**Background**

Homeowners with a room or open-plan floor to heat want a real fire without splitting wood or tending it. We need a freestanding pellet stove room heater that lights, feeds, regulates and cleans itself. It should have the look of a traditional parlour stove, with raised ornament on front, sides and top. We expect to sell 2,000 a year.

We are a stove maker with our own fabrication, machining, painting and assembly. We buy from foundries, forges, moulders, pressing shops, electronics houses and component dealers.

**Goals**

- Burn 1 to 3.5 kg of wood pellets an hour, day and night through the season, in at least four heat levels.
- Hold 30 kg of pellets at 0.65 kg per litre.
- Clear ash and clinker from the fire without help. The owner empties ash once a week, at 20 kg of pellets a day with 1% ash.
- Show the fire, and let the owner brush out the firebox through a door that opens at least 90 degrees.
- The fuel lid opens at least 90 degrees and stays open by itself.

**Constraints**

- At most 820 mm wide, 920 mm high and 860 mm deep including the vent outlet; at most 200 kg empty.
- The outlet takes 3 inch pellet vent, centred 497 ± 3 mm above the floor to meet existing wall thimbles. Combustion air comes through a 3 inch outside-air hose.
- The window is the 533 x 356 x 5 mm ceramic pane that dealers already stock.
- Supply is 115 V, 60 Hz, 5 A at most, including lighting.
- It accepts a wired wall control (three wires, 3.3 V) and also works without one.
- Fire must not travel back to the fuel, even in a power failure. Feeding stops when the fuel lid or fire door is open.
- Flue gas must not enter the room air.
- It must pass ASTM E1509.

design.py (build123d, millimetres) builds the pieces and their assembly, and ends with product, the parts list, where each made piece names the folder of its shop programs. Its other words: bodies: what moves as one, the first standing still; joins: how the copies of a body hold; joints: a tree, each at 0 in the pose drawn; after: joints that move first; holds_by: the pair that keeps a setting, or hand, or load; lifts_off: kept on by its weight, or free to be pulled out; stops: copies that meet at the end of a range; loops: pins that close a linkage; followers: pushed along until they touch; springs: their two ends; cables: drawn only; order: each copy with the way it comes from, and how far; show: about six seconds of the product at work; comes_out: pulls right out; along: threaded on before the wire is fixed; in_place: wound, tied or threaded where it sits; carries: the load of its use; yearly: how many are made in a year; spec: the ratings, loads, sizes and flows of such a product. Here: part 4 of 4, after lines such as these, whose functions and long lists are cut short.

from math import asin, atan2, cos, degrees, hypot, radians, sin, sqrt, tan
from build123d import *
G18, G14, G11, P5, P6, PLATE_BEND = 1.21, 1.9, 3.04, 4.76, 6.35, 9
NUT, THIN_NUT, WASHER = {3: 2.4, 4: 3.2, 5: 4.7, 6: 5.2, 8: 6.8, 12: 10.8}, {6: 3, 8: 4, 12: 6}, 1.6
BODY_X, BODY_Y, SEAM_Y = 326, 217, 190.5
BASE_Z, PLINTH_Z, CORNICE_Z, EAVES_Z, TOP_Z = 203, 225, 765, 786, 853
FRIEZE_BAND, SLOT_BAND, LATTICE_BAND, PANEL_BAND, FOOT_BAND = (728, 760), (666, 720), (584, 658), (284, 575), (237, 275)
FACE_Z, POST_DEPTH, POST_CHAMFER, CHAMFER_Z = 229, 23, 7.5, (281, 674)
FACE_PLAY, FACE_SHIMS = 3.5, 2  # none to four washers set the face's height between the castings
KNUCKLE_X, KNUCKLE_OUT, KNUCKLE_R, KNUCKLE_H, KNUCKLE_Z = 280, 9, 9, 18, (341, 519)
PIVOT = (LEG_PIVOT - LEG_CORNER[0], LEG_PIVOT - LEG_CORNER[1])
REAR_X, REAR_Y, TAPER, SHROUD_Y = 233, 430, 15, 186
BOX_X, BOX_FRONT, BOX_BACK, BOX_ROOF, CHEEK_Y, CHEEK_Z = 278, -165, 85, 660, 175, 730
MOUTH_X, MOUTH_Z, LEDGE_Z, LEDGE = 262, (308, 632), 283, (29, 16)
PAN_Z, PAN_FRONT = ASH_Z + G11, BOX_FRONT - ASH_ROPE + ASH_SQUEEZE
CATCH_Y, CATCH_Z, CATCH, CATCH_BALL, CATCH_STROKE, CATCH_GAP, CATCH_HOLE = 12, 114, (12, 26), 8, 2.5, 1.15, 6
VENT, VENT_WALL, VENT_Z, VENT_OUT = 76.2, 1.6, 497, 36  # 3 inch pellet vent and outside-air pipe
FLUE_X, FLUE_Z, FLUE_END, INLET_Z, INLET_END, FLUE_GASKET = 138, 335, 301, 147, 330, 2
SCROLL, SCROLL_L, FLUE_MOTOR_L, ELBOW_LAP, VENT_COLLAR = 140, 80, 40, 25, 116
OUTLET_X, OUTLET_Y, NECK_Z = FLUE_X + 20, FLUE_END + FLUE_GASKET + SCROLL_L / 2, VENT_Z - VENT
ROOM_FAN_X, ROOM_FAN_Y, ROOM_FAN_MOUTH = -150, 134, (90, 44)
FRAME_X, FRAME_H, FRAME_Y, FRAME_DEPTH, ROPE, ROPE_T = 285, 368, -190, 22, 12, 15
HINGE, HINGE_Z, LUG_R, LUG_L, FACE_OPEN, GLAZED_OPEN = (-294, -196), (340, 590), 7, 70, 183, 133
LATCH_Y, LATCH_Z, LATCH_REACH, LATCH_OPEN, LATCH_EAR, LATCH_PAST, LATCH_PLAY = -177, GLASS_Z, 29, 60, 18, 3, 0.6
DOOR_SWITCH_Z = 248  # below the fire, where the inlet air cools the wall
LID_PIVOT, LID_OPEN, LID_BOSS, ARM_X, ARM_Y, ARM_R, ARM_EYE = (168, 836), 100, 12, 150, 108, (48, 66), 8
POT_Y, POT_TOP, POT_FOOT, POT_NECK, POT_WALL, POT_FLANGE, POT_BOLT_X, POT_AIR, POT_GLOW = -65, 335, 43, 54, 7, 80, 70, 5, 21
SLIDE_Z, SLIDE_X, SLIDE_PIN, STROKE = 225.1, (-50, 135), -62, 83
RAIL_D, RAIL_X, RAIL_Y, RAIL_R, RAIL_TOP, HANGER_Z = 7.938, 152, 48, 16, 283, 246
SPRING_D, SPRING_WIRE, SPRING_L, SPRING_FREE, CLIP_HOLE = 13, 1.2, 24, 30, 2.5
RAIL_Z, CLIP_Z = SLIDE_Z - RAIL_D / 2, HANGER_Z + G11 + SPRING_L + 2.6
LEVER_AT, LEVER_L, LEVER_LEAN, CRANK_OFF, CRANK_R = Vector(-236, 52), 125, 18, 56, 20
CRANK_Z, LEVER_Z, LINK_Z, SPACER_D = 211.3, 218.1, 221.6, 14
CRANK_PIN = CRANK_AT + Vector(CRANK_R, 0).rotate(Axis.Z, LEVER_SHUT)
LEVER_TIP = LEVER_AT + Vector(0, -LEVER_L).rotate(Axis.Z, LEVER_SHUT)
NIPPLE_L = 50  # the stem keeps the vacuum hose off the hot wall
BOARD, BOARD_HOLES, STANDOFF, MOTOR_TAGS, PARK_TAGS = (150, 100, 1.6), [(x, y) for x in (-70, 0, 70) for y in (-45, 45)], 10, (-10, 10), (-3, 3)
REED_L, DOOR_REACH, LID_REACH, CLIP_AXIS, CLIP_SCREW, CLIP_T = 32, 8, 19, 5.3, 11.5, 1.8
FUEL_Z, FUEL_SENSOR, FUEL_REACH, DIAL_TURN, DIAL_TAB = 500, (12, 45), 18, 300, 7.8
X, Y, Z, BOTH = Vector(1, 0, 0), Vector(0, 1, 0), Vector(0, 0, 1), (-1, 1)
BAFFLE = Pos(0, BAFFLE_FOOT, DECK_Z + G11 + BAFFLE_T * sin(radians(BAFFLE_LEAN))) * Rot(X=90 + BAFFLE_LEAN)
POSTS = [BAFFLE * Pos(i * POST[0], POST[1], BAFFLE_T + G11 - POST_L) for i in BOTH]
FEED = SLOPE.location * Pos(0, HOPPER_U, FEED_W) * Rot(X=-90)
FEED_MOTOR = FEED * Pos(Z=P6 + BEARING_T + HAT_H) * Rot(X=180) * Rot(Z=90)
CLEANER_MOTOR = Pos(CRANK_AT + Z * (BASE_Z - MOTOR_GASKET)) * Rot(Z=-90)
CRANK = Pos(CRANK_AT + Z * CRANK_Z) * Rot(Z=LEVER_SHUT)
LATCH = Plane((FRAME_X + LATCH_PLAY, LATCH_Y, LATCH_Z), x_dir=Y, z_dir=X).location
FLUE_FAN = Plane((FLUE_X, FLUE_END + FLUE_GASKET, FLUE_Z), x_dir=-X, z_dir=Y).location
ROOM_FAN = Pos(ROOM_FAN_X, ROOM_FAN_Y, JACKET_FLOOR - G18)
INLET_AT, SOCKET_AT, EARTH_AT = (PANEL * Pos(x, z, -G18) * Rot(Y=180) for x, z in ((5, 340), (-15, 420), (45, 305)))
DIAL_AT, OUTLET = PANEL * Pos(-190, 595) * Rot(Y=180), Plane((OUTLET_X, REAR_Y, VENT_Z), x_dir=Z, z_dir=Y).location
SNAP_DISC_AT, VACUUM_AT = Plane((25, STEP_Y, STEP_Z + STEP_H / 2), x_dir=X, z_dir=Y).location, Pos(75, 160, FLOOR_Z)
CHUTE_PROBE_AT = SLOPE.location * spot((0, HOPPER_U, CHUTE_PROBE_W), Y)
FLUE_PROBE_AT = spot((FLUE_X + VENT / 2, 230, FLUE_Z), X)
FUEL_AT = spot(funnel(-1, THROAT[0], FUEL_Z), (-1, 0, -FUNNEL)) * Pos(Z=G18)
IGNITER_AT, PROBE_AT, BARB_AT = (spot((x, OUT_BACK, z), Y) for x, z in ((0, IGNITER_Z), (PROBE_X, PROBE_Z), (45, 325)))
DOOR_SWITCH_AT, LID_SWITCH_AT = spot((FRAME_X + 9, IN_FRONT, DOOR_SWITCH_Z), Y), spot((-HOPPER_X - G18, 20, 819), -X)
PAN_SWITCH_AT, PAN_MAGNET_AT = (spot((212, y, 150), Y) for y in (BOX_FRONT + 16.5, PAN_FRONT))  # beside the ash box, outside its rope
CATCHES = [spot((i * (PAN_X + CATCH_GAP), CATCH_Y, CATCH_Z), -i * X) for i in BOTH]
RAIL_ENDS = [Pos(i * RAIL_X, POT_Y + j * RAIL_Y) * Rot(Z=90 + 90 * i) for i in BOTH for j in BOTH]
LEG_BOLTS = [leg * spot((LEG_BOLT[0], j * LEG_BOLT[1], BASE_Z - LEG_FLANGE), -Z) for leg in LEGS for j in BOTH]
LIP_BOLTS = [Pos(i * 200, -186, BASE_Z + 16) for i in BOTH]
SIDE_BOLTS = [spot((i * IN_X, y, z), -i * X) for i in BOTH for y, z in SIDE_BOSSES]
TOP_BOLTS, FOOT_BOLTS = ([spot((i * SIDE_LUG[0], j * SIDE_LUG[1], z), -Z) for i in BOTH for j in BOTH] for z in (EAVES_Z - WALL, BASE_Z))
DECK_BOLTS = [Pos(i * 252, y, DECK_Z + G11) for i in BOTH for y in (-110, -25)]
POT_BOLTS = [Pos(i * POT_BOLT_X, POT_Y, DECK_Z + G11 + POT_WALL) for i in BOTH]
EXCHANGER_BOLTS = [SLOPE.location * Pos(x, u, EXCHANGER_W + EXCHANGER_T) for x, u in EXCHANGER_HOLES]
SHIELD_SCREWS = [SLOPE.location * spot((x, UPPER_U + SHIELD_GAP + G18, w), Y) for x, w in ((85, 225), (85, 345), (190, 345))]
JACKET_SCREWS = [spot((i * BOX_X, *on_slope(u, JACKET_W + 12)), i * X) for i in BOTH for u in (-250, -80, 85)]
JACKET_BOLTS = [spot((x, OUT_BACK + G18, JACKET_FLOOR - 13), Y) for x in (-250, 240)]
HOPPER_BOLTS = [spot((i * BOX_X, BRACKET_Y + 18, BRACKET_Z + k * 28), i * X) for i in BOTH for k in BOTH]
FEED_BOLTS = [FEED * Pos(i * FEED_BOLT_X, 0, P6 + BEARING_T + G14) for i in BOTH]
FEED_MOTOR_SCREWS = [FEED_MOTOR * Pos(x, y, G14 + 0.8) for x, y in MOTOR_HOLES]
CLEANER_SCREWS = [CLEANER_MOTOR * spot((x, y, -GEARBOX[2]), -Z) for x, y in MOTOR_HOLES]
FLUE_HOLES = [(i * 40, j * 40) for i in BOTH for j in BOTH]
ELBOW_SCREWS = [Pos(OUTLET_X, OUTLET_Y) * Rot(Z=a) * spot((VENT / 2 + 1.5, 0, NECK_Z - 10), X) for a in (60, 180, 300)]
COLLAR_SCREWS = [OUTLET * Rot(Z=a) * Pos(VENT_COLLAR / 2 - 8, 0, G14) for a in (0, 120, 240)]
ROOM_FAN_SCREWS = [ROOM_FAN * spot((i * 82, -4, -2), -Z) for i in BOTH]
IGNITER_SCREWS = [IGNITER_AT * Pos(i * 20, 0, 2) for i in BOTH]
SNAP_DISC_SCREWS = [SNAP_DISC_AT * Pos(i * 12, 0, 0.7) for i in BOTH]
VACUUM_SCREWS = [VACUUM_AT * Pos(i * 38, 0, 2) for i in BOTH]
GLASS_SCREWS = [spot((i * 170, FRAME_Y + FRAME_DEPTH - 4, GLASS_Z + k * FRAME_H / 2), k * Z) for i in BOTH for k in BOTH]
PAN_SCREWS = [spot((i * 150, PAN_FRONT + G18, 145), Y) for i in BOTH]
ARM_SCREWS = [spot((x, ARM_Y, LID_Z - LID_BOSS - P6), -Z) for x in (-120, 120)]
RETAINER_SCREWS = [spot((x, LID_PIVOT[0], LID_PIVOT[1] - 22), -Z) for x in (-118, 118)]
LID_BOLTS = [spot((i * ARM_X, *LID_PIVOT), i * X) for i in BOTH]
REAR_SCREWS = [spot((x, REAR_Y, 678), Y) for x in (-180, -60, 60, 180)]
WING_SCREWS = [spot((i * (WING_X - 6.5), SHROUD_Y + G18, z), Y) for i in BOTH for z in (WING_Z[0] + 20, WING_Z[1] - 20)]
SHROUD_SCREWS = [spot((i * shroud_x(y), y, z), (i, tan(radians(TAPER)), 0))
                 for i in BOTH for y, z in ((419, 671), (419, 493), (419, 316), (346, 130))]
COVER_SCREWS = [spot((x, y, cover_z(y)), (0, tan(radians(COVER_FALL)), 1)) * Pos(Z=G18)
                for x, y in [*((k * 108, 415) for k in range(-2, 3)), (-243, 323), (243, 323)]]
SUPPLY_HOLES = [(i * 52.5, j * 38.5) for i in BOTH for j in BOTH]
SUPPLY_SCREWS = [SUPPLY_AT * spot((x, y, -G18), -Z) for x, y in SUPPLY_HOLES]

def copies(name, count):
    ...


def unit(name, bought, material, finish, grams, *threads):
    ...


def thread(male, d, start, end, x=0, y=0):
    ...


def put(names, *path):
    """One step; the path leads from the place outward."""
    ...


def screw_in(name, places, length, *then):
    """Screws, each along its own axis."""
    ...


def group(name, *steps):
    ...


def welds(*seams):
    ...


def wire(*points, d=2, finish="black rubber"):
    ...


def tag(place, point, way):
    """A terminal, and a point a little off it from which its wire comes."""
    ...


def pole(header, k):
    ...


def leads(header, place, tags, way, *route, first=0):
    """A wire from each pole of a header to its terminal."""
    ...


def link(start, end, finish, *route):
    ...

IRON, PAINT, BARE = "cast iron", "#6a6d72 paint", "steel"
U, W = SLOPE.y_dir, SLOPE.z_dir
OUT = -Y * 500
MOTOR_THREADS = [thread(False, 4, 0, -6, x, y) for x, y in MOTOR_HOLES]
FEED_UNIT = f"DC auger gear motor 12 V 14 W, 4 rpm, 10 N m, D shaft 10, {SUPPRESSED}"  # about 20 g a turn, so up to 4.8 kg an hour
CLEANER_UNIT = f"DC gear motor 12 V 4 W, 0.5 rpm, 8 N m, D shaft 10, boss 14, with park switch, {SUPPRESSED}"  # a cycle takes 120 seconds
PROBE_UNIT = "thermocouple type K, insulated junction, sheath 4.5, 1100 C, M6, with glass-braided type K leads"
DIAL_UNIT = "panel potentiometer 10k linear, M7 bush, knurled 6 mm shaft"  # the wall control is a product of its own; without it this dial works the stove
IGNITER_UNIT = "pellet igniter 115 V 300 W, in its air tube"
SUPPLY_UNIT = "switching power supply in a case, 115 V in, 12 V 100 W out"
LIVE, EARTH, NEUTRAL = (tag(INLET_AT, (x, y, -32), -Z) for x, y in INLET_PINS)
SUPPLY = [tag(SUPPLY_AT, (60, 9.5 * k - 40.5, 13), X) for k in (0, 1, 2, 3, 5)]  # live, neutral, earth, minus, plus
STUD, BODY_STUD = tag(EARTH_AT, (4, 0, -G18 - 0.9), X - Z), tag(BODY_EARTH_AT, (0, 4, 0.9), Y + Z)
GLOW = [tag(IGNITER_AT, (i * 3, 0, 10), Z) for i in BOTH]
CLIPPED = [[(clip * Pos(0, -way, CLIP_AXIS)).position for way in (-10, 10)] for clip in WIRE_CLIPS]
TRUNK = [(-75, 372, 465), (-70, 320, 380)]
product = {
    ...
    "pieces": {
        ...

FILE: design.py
        **unit("Blower gasket", "ceramic-fibre gasket 2.5 thick, for the flue gas blower", "ceramic fibre felt", "white fabric", 4),
        **unit("Feed motor", FEED_UNIT, "zinc alloy", "zinc alloy", 600, *MOTOR_THREADS),
        **unit("Feed motor shaft", FEED_UNIT, "steel", BARE, 28),
        **unit("Cleaner motor", CLEANER_UNIT, "zinc alloy", "zinc alloy", 600),
        **unit("Cleaner motor shaft", CLEANER_UNIT, "steel", BARE, 28),
        **unit("Combustion blower", "flue gas blower 12 V 25 W, 120 m3/h, 250 C, for 3 inch vent", "steel", "zinc steel", 1900,
               *[thread(False, 5, 0, 7, x, y) for x, y in FLUE_HOLES]),
        **unit("Convection blower", "centrifugal blower 12 V 36 W, 270 m3/h, with inlet guard", "steel", "blackened steel", 1400),
        **unit("Elbow", "stainless vent elbow 3 inch, 90 degrees", "stainless steel", "stainless steel", 450),
        **unit("Igniter", IGNITER_UNIT, "stainless steel", "stainless steel", 130), **unit("Igniter insulator", IGNITER_UNIT, "ceramic", "white ceramic", 6),
        **unit("Thermocouple", PROBE_UNIT, "stainless steel", "stainless steel", 20, thread(True, 6, 0, -8)),
        **unit("Chute thermocouple", PROBE_UNIT, "stainless steel", "stainless steel", 28, thread(True, 6, 0, -8)),  # it tells burn-back
        **unit("Flue thermocouple", PROBE_UNIT, "stainless steel", "stainless steel", 9, thread(True, 6, 0, -8)),  # it guards the exhaust blower
        **unit("Fuel sensor", "capacitive level sensor M12 x 1 x 45, 12 V, NPN open collector, 100 C", "brass", "nickel", 25,
               thread(True, FUEL_SENSOR[0], 0, FUEL_SENSOR[1]) | {"pitch": 1}),
        **unit("Dial pot", DIAL_UNIT, "steel", "zinc steel", 6.5, thread(True, 7, 1, 7)), **unit("Dial shaft", DIAL_UNIT, "aluminium", "aluminium", 1.3),
        **unit("Dial nut", DIAL_UNIT, "brass", "nickel", 0.9, thread(False, 7, 0, 2.5)),
        **unit("Dial knob", "push-on pointer knob 20 x 16, for a knurled 6 mm shaft", "abs", "black plastic", 3),
        **unit("Hose nipple", f"stainless hose nipple M5, stem 5 x {NIPPLE_L}", "stainless steel", "stainless steel", 7.5, thread(True, 5, 0, -5)),

        **unit("Vacuum switch", "vacuum switch 12 Pa, closes on suction, 5 A", "steel", "zinc steel", 70),
        **unit("Snap disc", "bimetal disc thermal cut-out, 85 C, opens when hot, manual reset, 10 A", "phenolic", "black plastic", 6),
        **unit("Magnetic switch", "magnetic reed switch M8 x 32, pull-in 15 to 20 AT, 3 A, 200 C", "stainless steel", "stainless steel", 10, thread(True, 8, 0, REED_L)),
        **unit("Power supply", SUPPLY_UNIT, "aluminium", "aluminium", 340, *[thread(False, 3, 0, 2, x, y) for x, y in SUPPLY_HOLES]),
        **unit("Supply terminals", SUPPLY_UNIT, "pa6", "black plastic", 10), **unit("Terminal cover", SUPPLY_UNIT, "pc", "clear", 2),
        **unit("Mains inlet", "IEC appliance inlet C14, 10 A, with fuse T6.3 A, screwed, 6.3 mm tabs", "pa6", "black plastic", 18),
        **unit("Wire clip", "cable clamp 6 mm, silicone-coated steel, 200 C, M5", "steel", "zinc steel", 5),
        **unit("Control socket", "3-pole panel socket for the wall control, snap-in", "pa6", "black plastic", 5),
        **unit("Earth terminal", "earth tag M4", "copper", "tin", 0.35), **unit("Earth washer", "toothed lock washer M4", "steel", "zinc steel", 0.14),
    },
    "bodies": {
        "frame": [],
        "lid": ["Lid-1", "Lid hinge-1", "Lid magnet-1", *copies("Arm bolt", 2)],
        "face": ["Face-1", *copies("Face pin", 2), *copies("Keeper", 2)],
        "left door": ["Left door-1", "Knuckle pin-1", "Knuckle pin-2"],
        "right door": ["Right door-1", "Knuckle pin-3", "Knuckle pin-4"],
        "glazed door": ["Door frame-1", *copies("Female hinge", 2), "Glass-1", "Glass gasket-1", "Glass retainer-1", *copies("Glass screw", 4),
                        "Door magnet-1", "Door magnet nut-1", "Latch pivot-1", "Latch nut-1", "Latch stop-1", "Stop nut-1"],
        "latch": ["Latch-1"],
        "pan": ["Ash pan-1", "Ash door-1", "Pan magnet-1", *copies("Pan screw", 2)],
        "left ball": ["Catch ball-1"], "right ball": ["Catch ball-2"], "dial": ["Dial shaft-1", "Dial knob-1"],
        "auger": ["Auger shaft-1", "Auger spring-1", "Set collar-1", "Collar screw-1", "Auger screw-1", "Feed motor shaft-1"],
        "crank": ["Crank-1", "Crank screw-1", "Crank pin-1", "Cleaner motor shaft-1"],
        "lever": ["Lever-1", "Link pin-1", "Link nut-1"], "link": ["Link-1"], "floor": ["Pot floor-1", "Floor nut-1", "Link pin-2"],
        **{f"rail {k}": [f"Rail-{k}", *[f"{name}-{n}" for name in ("Rail washer", "Rail clip") for n in (k, k + 2)]] for k in (1, 2)},
    },
    "joins": [
        *welds(  # MIG fillets
               ("Base", "Left cheek", "Right cheek", "Front plate", "Back plate", "Ash box", "Ash flange", "Ash back"),
               ("Left cheek", "Front plate", "Back plate", "Ledge", "Baffle tab-1", "Male hinge-1", "Male hinge-2"),
               ("Right cheek", "Front plate", "Back plate", "Ledge", "Baffle tab-2", "Cheek nut"), ("Back plate", "Ledge"), ("Pot floor", "Floor nut"),
               ("Front plate", "Back plate", "Ledge", "Male hinge-1", "Male hinge-2"), ("Ash box", "Ash flange", "Ash back", "Switch plate", *copies("Catch nut", 2)),
               ("Ash back", "Inlet pipe"), ("Flue pipe", "Back plate", "Flue flange", "Probe nut-2"), ("Door frame", "Female hinge-1", "Female hinge-2"),
               ("Deck", "Hanger-1", "Hanger-2", "Pot nut-1", "Pot nut-2"), ("Hopper roof", "Trough", "Left hopper side", "Right hopper side"),
               ("Trough", "Left hopper side", "Right hopper side", "Chute", "Feed flange", "Probe nut"), ("Chute", "Chute cap", "Feed tube", *copies("Chute collar", 2)),
               ("Feed flange", "Feed tube"), ("Left hopper side", "Hopper bracket-1"), ("Right hopper side", "Hopper bracket-2"), ("Auger shaft", "Auger spring")),
        *[[f"Door pin-{k}", f"Male hinge-{k}", "press"] for k in (1, 2)],
        *[[pin, "Face-1", "press"] for pin in copies("Face pin", 2)],
        *[[pin, "Left door-1" if k < 2 else "Right door-1", "press"] for k, pin in enumerate(copies("Knuckle pin", 4))],
        *[[post, "Rear shroud-1", "press"] for post in copies("Standoff", 6)],
        ["Door rope-1", "Front plate-1", "glue"], ["Ash rope-1", "Ash flange-1", "glue"], ["Chute rope-1", "Chute collar-2", "glue"],  # stove cement
        ["Hopper seal-1", "Top-1", "glue"], ["Lid seal-1", "Top-1", "glue"],  # neutral-curing (alkoxy) silicone adhesive
        *[["Baffle-1", under, "rests"] for under in ("Deck-1", *copies("Baffle latch", 2))], *[[f"Baffle latch-{k}", f"Baffle post-{k}", "rests"] for k in (1, 2)],
        ["Glass gasket-1", "Glass-1", "glue"], *[[clip, f"Rail-{k % 2 + 1}", "snap"] for k, clip in enumerate(copies("Rail clip", 4))],
        ["Elbow-1", "Combustion blower-1", "glue"],  # neutral-curing (oxime) silicone for 315 C seals the socket and its screws
        ["Control socket-1", "Rear shroud-1", "snap"], ["Dial knob-1", "Dial shaft-1", "press"],
    ],
    "joints": [
        {"name": "lid", "type": "hinge", "on": "frame", "moves": "lid", "at": [0, *LID_PIVOT], "axis": [-1, 0, 0], "range": [0, LID_OPEN],
         "holds_by": ["Friction washer-1", "Lid hinge-1"]},  # set to 6 N m; the lid weighs on it with 10, so it stays from 55 degrees up
        {"name": "face", "type": "hinge", "on": "frame", "moves": "face", "at": [*PIVOT, FACE_Z], "axis": [0, 0, -1], "range": [0, FACE_OPEN],
         "holds_by": "hand"},  # the face and its doors swing freely, and magnets keep them shut
        *[{"name": f"{hand} door", "type": "hinge", "on": "face", "moves": f"{hand} door", "at": [i * KNUCKLE_X, -BODY_Y - KNUCKLE_OUT, KNUCKLE_Z[0]],
           "axis": [0, 0, i], "range": [0, 168], "lifts_off": True, "holds_by": "hand"} for i, hand in zip(BOTH, ("left", "right"))],
        {"name": "glazed door", "type": "hinge", "on": "frame", "moves": "glazed door", "at": [*HINGE, HINGE_Z[0]], "axis": [0, 0, -1],
         "range": [0, GLAZED_OPEN], "after": {"face": FACE_OPEN, "latch": LATCH_OPEN}, "holds_by": "hand"},  # open, it lifts off
        {"name": "latch", "type": "hinge", "on": "glazed door", "moves": "latch", "at": list(LATCH.position), "axis": [-1, 0, 0], "range": [0, LATCH_OPEN],
         "after": {"face": 100}, "holds_by": "hand"},  # open, it falls back; shut, the rope holds it past centre
        {"name": "pan", "type": "slide", "on": "frame", "moves": "pan", "at": [0, PAN_FRONT, PAN_Z], "axis": [0, -1, 0], "range": [0, 230],
         "comes_out": True, "holds_by": ["Catch ball-1", "Ash pan-1"]},
        *[{"name": f"{hand} ball", "type": "slide", "on": "frame", "moves": f"{hand} ball", "at": list(place.position), "axis": [i, 0, 0],
           "range": [0, CATCH_STROKE]} for i, hand, place in zip(BOTH, ("left", "right"), CATCHES)],
        {"name": "dial", "type": "hinge", "on": "frame", "moves": "dial", "at": list(DIAL_AT.position), "axis": [0, -1, 0], "range": [0, DIAL_TURN]},
        {"name": "auger", "type": "hinge", "on": "frame", "moves": "auger", "at": list(FEED.position), "axis": list(U)},
        {"name": "crank", "type": "hinge", "on": "frame", "moves": "crank", "at": list(CRANK.position), "axis": [0, 0, -1]},  # the slow half turn scrapes
        {"name": "lever", "type": "hinge", "on": "frame", "moves": "lever", "at": list(LEVER_AT + Z * LEVER_Z), "axis": [0, 0, 1]},
        {"name": "link", "type": "hinge", "on": "lever", "moves": "link", "at": list(LEVER_TIP + Z * LINK_Z), "axis": [0, 0, 1]},
        # The floor rides on both rails, and a clinker presses it down with them; the crank ends its travel
        {"name": "floor", "type": "slide", "on": "frame", "moves": "floor", "at": [0, POT_Y, SLIDE_Z], "axis": [-1, 0, 0], "range": [0, STROKE + 0.3]},
        *[{"name": f"rail {k}", "type": "slide", "on": "frame", "moves": f"rail {k}", "at": [0, POT_Y + j * RAIL_Y, RAIL_Z], "axis": [0, 0, -1],
           "range": [0, 6]} for k, j in enumerate(BOTH, 1)],
    ],
    "stops": [{"joint": "lid", "at": 0, "between": ["Lid-1", "Lid seal-1"]}, {"joint": "lid", "at": LID_OPEN, "between": ["Lid hinge-1", "Top-1"]},
              {"joint": "face", "at": 0, "between": ["Face-1", "Face magnet-1"]}, {"joint": "latch", "at": 0, "between": ["Latch-1", "Latch stop-1"]},
              {"joint": "latch", "at": LATCH_OPEN, "between": ["Latch-1", "Latch stop-1"]}, {"joint": "pan", "at": 0, "between": ["Ash door-1", "Ash rope-1"]},
              {"joint": "left door", "at": 0, "between": ["Left door-1", "Keeper-1"]}, {"joint": "right door", "at": 0, "between": ["Right door-1", "Keeper-2"]}],
    "loops": [{"between": ["lever", "crank"], "type": "slot", "at": list(CRANK_PIN + Z * LEVER_Z), "axis": [0, 0, 1],
               "along": list((LEVER_TIP - LEVER_AT).normalized())},
              {"between": ["link", "floor"], "at": [SLIDE_PIN, POT_Y, LINK_Z], "axis": [0, 0, 1]}],
    "followers": [{"joint": f"{hand} ball", "between": [f"Catch ball-{k}", "Ash pan-1"], "toward": -1} for k, hand in ((1, "left"), (2, "right"))]
    + [{"joint": f"rail {k}", "between": [f"Rail-{k}", "Pot floor-1"], "toward": -1} for k in (1, 2)],
    "springs": [{"copy": f"Rail spring-{k + 1}", "from": ["frame", list(end.position + Z * (HANGER_Z + G11))],
                 "to": [f"rail {k % 2 + 1}", list(end.position + Z * (HANGER_Z + G11 + SPRING_L))]} for k, end in enumerate(RAIL_ENDS)],
    "cables": [  # silicone wire for 200 C, with insulated receptacles; the thermocouples bring their own leads
        link(LIVE, SUPPLY[0], "black", (-25, 380, 328)), link(NEUTRAL, SUPPLY[1], "white", (-30, 386, 338)), link(EARTH, STUD, "green"),
        link(STUD, SUPPLY[2], "green", (10, 372, 318), (-35, 376, 346)), link(STUD, BODY_STUD, "green", (25, 370, 265), (10, 230, 228)),
        link(SUPPLY[4], pole("supply", 0), "red", (-55, 385, 430)), link(SUPPLY[3], pole("supply", 1), "black", (-48, 382, 425)),
        link(LIVE, pole("igniter", 0), "black", (-45, 378, 410)), link(pole("igniter", 1), GLOW[0], "black", (-55, 360, 420), (-50, 230, 265)),
        link(NEUTRAL, GLOW[1], "white", (-30, 300, 280), (-25, 200, 258)),
        *leads("flue fan", FLUE_FAN, [(50, j * 6.4, SCROLL_L + FLUE_MOTOR_L - 13) for j in BOTH], X, (-90, 375, 440), (30, 372, 372), (55, 395, 345)),
        *leads("room fan", ROOM_FAN, [(-67, 48 + j * 6.4, -98) for j in BOTH], -X, (-195, 370, 445), (-238, 250, 330)),
        *leads("feed", FEED_MOTOR, [(-100, y, -16.5) for y in MOTOR_TAGS], -X, *TRUNK, (-40, 230, 290)),
        *[lead for header, tags, x in (("cleaner", MOTOR_TAGS, -222), ("park", PARK_TAGS, -230))
          for lead in leads(header, CLEANER_MOTOR, [(-100, y, -16.5) for y in tags], -X, (x + 25, 365, 440), (x, 290, 240), (x, 205, 187))],
        *leads("snap disc", SNAP_DISC_AT, [(0, j * 6, 20) for j in BOTH], Z, (-120, 385, 520), (-30, 345, 495)),

        *leads("vacuum", VACUUM_AT, [(i * 12.4, 12, 36) for i in BOTH], Z, *TRUNK, (-35, 275, 275), (40, 205, 270)),
        *leads("probes", PROBE_AT, [(i * 1.5, 0, 14) for i in BOTH], Z, *TRUNK, (-60, 200, 340)),
        *leads("probes", CHUTE_PROBE_AT, [(i * 1.5, 0, NUT[6] + 14) for i in BOTH], Z, TRUNK[0], (-25, 325, 430), first=2),
        *leads("probes", FLUE_PROBE_AT, [(i * 1.5, 0, NUT[6] + 14) for i in BOTH], Z, *TRUNK, (-35, 275, 265), (60, 235, 235), (170, 240, 262),
               (222, 234, 300), first=4),
        *leads("fuel", FUEL_AT, [(3 * k, 0, FUEL_SENSOR[1] - FUEL_REACH) for k in (-1, 0, 1)], Z, (-150, 350, 505), (-175, 250, 460)),
        *leads("dial", DIAL_AT, [(5 * k, -17.5, -3) for k in (-1, 0, 1)], -Y - Z, (-120, 395, 562)),
        *leads("door", DOOR_SWITCH_AT, [(0, j * 1.5, REED_L - DOOR_REACH) for j in BOTH], Z, *TRUNK, (-35, 275, 265), (60, 235, 228), (240, 215, 232),
               (285, 180, DOOR_SWITCH_Z), *CLIPPED[1]),
        *leads("pan", PAN_SWITCH_AT, [(0, j * 1.5, REED_L - DOOR_REACH) for j in BOTH], Z, *TRUNK, (-35, 275, 265), (60, 235, 228), (165, 228, 215),
               (205, 218, 188), (212, 150, 168)),
        *leads("lid", LID_SWITCH_AT, [(0, j * 1.5, REED_L - LID_REACH) for j in BOTH], Z, (-115, 405, 570), *CLIPPED[0][::-1], (-170, 395, 578),
               (-240, 300, 585), (-258, 192, 612), (-250, 175, 720), (-252, 80, 795)),
        *leads("control", SOCKET_AT, [(3 * k, 0, -16) for k in (-1, 0, 1)], -Z, (-40, 388, 480)),
        wire(*tag(BARB_AT, (0, 0, NIPPLE_L - 10), Z), (54, 167, 305), *tag(VACUUM_AT, (0, 0, 32), Z)[::-1], d=8, finish="red rubber"),  # silicone vacuum hose
    ],
    "carries": [{"on": ["Trough-1"], "newtons": 360}],  # a full hopper
    "spec": {"size": [732, 738 + VENT_OUT, TOP_Z], "volts": 115, "watts": 400,
             "hot": {"Igniter-1": 700, "Firepot-1": 600, "Flue pipe-1": 250, "Elbow-1": 250},
             "work": [{"drive": "crank", "by": "motor", "out": "floor", "travel": STROKE, "newtons": 80, "rated": 8000}],
             "flows": [{"of": "air", "in": list((ROOM_FAN * Pos(ROOM_FAN_MOUTH[0] / 2 - 5, 48, -98)).position),
                        "out": [0, -BODY_Y - 8, sum(SLOT_BAND) / 2], "bore": 25},
                       {"of": "air", "in": [0, BOX_BACK - 15, INLET_Z], "out": [0, POT_Y, POT_TOP - 10], "bore": 4},  # from the inlet pipe through the pot's holes
                       {"of": "air", "in": [0, FRAME_Y, MOUTH_Z[1] - 10], "out": [0, BOX_FRONT, MOUTH_Z[1] - 30], "bore": 2},  # the air wash
                       {"of": "air", "in": [0, POT_Y, POT_TOP], "out": [OUTLET_X, REAR_Y, VENT_Z], "bore": 30}]},
    "order": [
        group("firebox", put("Base"), put("Left cheek"), put("Right cheek"), put("Cheek nut", -X * 100), put("Back plate"), put("Ledge", OUT),
              put("Baffle tab-1", OUT), put("Baffle tab-2", -X * 20, OUT), put("Front plate", OUT), put(copies("Male hinge", 2), -X * 100),
              put("Ash box", -Z * 200), put("Ash flange", OUT), put("Ash back", -OUT), put("Inlet pipe", -OUT), put("Flue pipe", -OUT),
              put("Flue flange", -OUT), put("Catch nut-1", -X * 100), put("Catch nut-2", X * 100),
              put("Switch plate", X * 100), put("Probe nut-2", X * 100),
              put(copies("Door pin", 2), Z * 30, OUT), put(["Door rope", "Ash rope"], OUT)),
        put("@firebox"), *screw_in("Baffle post", POSTS, 20, OUT), put("Face magnet", OUT), put("Face magnet nut", Y * 40, -X * 40, Z * 100, OUT),
        *[group(f"leg {k}", put(f"Leg-{k}"), put(f"Levelling screw-{k}", -Z * 60)) for k in range(1, 5)],
        *[put(f"@leg {k}", -Z * 250) for k in range(1, 5)], *screw_in("Leg bolt", LEG_BOLTS, 220),
        *[put(copy, Z * 18, Y * place.position.Y) for copy, place in zip(copies("Leg nut", 8), LEG_BOLTS)],
        put("Motor gasket", -Z * 220), put(["Cleaner motor", "Cleaner motor shaft"], -Z * 30, -X * 220),

        *screw_in("Cleaner screw", CLEANER_SCREWS, 200),
        put("Crank", Z * 130, OUT), put("Crank screw", Plane(CRANK).x_dir * -14, Z * 130, OUT), put("Lever spacer", Z * 130, OUT),
        group("linkage", put("Lever"), put("Link"), put("Link pin-1"), put("Link nut", -Z * 100)),
        put("@linkage", Z * 20, X * 30, Z * 110, OUT), put(["Lever pivot", "Crank pin"], Z * 130, OUT),
        group("riser", put("Deck"), put(copies("Pot nut", 2), -Z * 100), put(copies("Hanger", 2), -Z * 100), put("Firepot"),
              *screw_in("Pot bolt", POT_BOLTS, 60), group("slide", put("Pot floor"), put("Floor nut")), put("@slide", -Z * 100),
              *[put([f"{name}-{k}", f"{name}-{k + 1}"], X * way) for name in ("Rail spring", "Rail washer") for k, way in ((1, -150), (3, 150))],
              put(copies("Rail", 2), -Z * 100), put(["Rail clip-1", "Rail clip-2"], -X * 150), put(["Rail clip-3", "Rail clip-4"], X * 150)),
        put("@riser", Z * 100, OUT), *screw_in("Deck bolt", DECK_BOLTS, 40, OUT), put("Link pin-2", -Z * 70, OUT),
        put("Exchanger gasket", W * 400), put("Exchanger", W * 400), *screw_in("Exchanger bolt", EXCHANGER_BOLTS, 300),
        put("Jacket", Y * 30, W * 400), *screw_in("Jacket screw", JACKET_SCREWS, 100), *screw_in("Jacket bolt", JACKET_BOLTS, 250),
        group("chute", put("Chute"), put("Chute cap", W * 100)),
        group("hopper", put("Trough"), put("@chute", W * 400), put("Chute collar-1", -W * 200), put("Chute collar-2", -W * 200),
              put("Probe nut", U * 100), put("Feed tube", U * 200), put("Feed flange", U * 100), put("Left hopper side", -X * 100), put("Right hopper side", X * 100),
              put("Hopper roof"), put("Hopper bracket-1", -X * 100), put("Hopper bracket-2", X * 100), put("Chute rope", -W * 200),
              put("Magnetic switch-2", -X * 100), put("Switch nut-3", -X * 100), put("Switch nut-4", X * 30, Z * 100),
              *screw_in("Fuel sensor", [FUEL_AT], 100), put("Sensor nut-1", Plane(FUEL_AT).z_dir * 100),
              put("Sensor nut-2", Plane(FUEL_AT).z_dir * -30, Z * 150, -Y * 100, Z * 200), put("Chute thermocouple", U * 250),
              put("Snap disc", -OUT), *screw_in("Snap disc screw", SNAP_DISC_SCREWS, 200),
              put(copies("Shield spacer", 3), U * 100), put("Heat shield", U * 200), *screw_in("Shield screw", SHIELD_SCREWS, 100)),
        put("@hopper", W * 500), *screw_in("Hopper bolt", HOPPER_BOLTS, 100),
        *[put(copy, Plane(place).z_dir * -12, -OUT) for copy, place in zip(copies("Hopper nut", 4), HOPPER_BOLTS)],
        put("Clip screw-2", -X * 20, -OUT), put("Wire clip-2", X * 100), put("Clip nut-2", X * 100),
        group("feed drive", put(["Feed motor", "Feed motor shaft"]), put("Feed bracket", -U * 100),
              put(copies("Feed motor washer", 4), -U * 100), *screw_in("Feed motor screw", FEED_MOTOR_SCREWS, 100)),
        group("feed", put("Auger shaft"), put("Auger spring", -U * 100), put("Feed bearing", U * 100), put(copies("Bearing sleeve", 2), U * 100),
              put("Set collar", U * 100), put("Collar screw", -W * 60), put("@feed drive", U * 100), put("Auger screw", W * 60)),
        put("@feed", U * 300), *screw_in("Feed bolt", FEED_BOLTS, 250),
        put("Baffle", -Y * 30, Plane(BAFFLE).y_dir * 53, OUT), put(copies("Baffle latch", 2), Plane(BAFFLE).y_dir * 36, -Y * 10, -Z * 20, OUT),
        put(["Igniter", "Igniter insulator"], -OUT), *screw_in("Igniter screw", IGNITER_SCREWS, 400), put(["Thermocouple", "Hose nipple"], Y * 140, -Z * 30, -OUT),
        put("Flue thermocouple", X * 200),
        put("Vacuum switch", -OUT), *screw_in("Vacuum screw", VACUUM_SCREWS, 20, -OUT),
        *[put(f"Earth {name}-2", Z * 20, -OUT) for name in ("washer", "terminal", "screw")],
        put("Convection blower", -OUT), *screw_in("Blower screw", ROOM_FAN_SCREWS, 15, -OUT),
        group("exhaust", put("Combustion blower"), put("Elbow"), *screw_in("Elbow screw", ELBOW_SCREWS, 100)),
        put("Blower gasket", -OUT), put("@exhaust", -OUT), put(copies("Flue bolt", 2), -Y * 20, X * 300), put(["Flue bolt-3", "Flue bolt-4"], -Y * 20, -X * 15, -Z * 300),
        put("Magnetic switch-1", Y * 20, X * 200), put("Switch nut-1", Y * 40, X * 200), put("Switch nut-2", OUT),
        put("Magnetic switch-3", Y * 30, X * 200), put("Switch nut-5", Y * 40, X * 200), put("Switch nut-6", OUT),
        group("glazed door", put("Door frame"), put(copies("Female hinge", 2), -X * 100), put("Latch", X * 100), put("Latch pivot", X * 100),
              put(["Door magnet", "Latch stop"], X * 100), put(["Latch nut", "Stop nut", "Door magnet nut"], -X * 20, -OUT),
              group("pane", put("Glass"), {"put": ["Glass gasket-1"], "in_place": "wound"}), put("@pane", -OUT), put("Glass retainer", -OUT),
              *screw_in("Glass screw", GLASS_SCREWS, 100)),
        put("@glazed door", Z * 24, OUT), put("Latch pin", X * 200),
        put("Side-1", X * 200), put("Side-2", -X * 200), *screw_in("Foot bolt", FOOT_BOLTS, 220),
        *[put(copy, Plane(place).z_dir * 30, Y * place.position.Y * 3) for copy, place in zip(copies("Side bolt", 4), SIDE_BOLTS)],
        put("Ash lip", Z * 25, OUT), *screw_in("Lip bolt", LIP_BOLTS, 30, OUT),
        group("pan", put("Ash pan"), put("Ash door", OUT), *screw_in("Pan screw", PAN_SCREWS, 30, Z * 200),
              put("Pan magnet", Y * 100)), put("@pan", OUT),
        put(["Catch-1", "Catch ball-1"], -X * 250), put(["Catch-2", "Catch ball-2"], X * 250),
        put("Catch lock nut-1", -X * 250), put("Catch lock nut-2", X * 250),
        group("face", put("Face"), put("Face pin-1", -Z * 100), put("Face pin-2"), put(copies("Keeper", 2), -OUT), put("Left door", OUT), put("Right door", OUT),
              put(copies("Knuckle pin", 4), Z * 35, OUT)),
        *[put(shim) for shim in copies("Face washer", FACE_SHIMS)], put("@face", Z * 16, OUT),
        group("hinge", put("Hinge retainer"), put("Lid hinge"), put(copies("Friction washer", 4)), put(copies("Disc spring", 2)),
              put(copies("Pivot nut", 2)), *screw_in("Lid pivot", LID_BOLTS, 100)),
        group("top", put("Top"), put("Hopper seal", -Z * 100), put("Lid seal"), put("Lid"), put("Lid magnet", -Z * 100), put("@hinge", -Z * 100),
              *screw_in("Arm bolt", ARM_SCREWS, 100), *screw_in("Retainer bolt", RETAINER_SCREWS, 100)),
        put("@top"), *screw_in("Top bolt", TOP_BOLTS, 24, -OUT),
        group("rear", put("Rear shroud"), put(copies("Standoff", 6), -OUT), put("Control board", OUT), put(copies("Board screw", 6), OUT),
              put(["Power supply", "Supply terminals", "Terminal cover"], OUT), *screw_in("Supply screw", SUPPLY_SCREWS, 100),
              put(["Mains inlet", "Control socket", "Earth screw", "Clip screw"], -OUT), put(copies("Inlet screw", 2), -OUT),
              put(["Earth washer", "Wire clip"], OUT), put("Earth terminal", OUT),
              put(["Earth nut", *copies("Inlet nut", 2), "Clip nut"], OUT),
              put(["Dial pot", "Dial shaft"], OUT), put("Dial nut", -OUT), put("Dial knob", -OUT)),
        put("@rear", -OUT), *screw_in("Rear screw", REAR_SCREWS, 100),
        put("Left shroud", Y * 35, -X * 200), put("Right shroud", Y * 35, X * 200), *screw_in("Shroud screw", SHROUD_SCREWS, 100),
        *screw_in("Wing screw", WING_SCREWS, 300), put("Vent collar", -OUT), *screw_in("Vent screw", COLLAR_SCREWS, 100),
        put("Hopper cover"), *screw_in("Cover screw", COVER_SCREWS, 100),
    ],
    "show": [{"move": {"lid": LID_OPEN, "left door": 110, "right door": 110}, "seconds": 1.2},
             {"move": {"dial": DIAL_TURN, "auger": 720, "crank": 360}, "seconds": 2, "steady": True},
             {"move": {"left door": 0, "right door": 0, "pan": 150}, "seconds": 0.8},
             {"move": {"face": 100, "lid": 0, "pan": 0}, "seconds": 1}, {"move": {"latch": LATCH_OPEN}, "seconds": 0.4}, {"move": {"glazed door": 85}, "seconds": 1}],
}
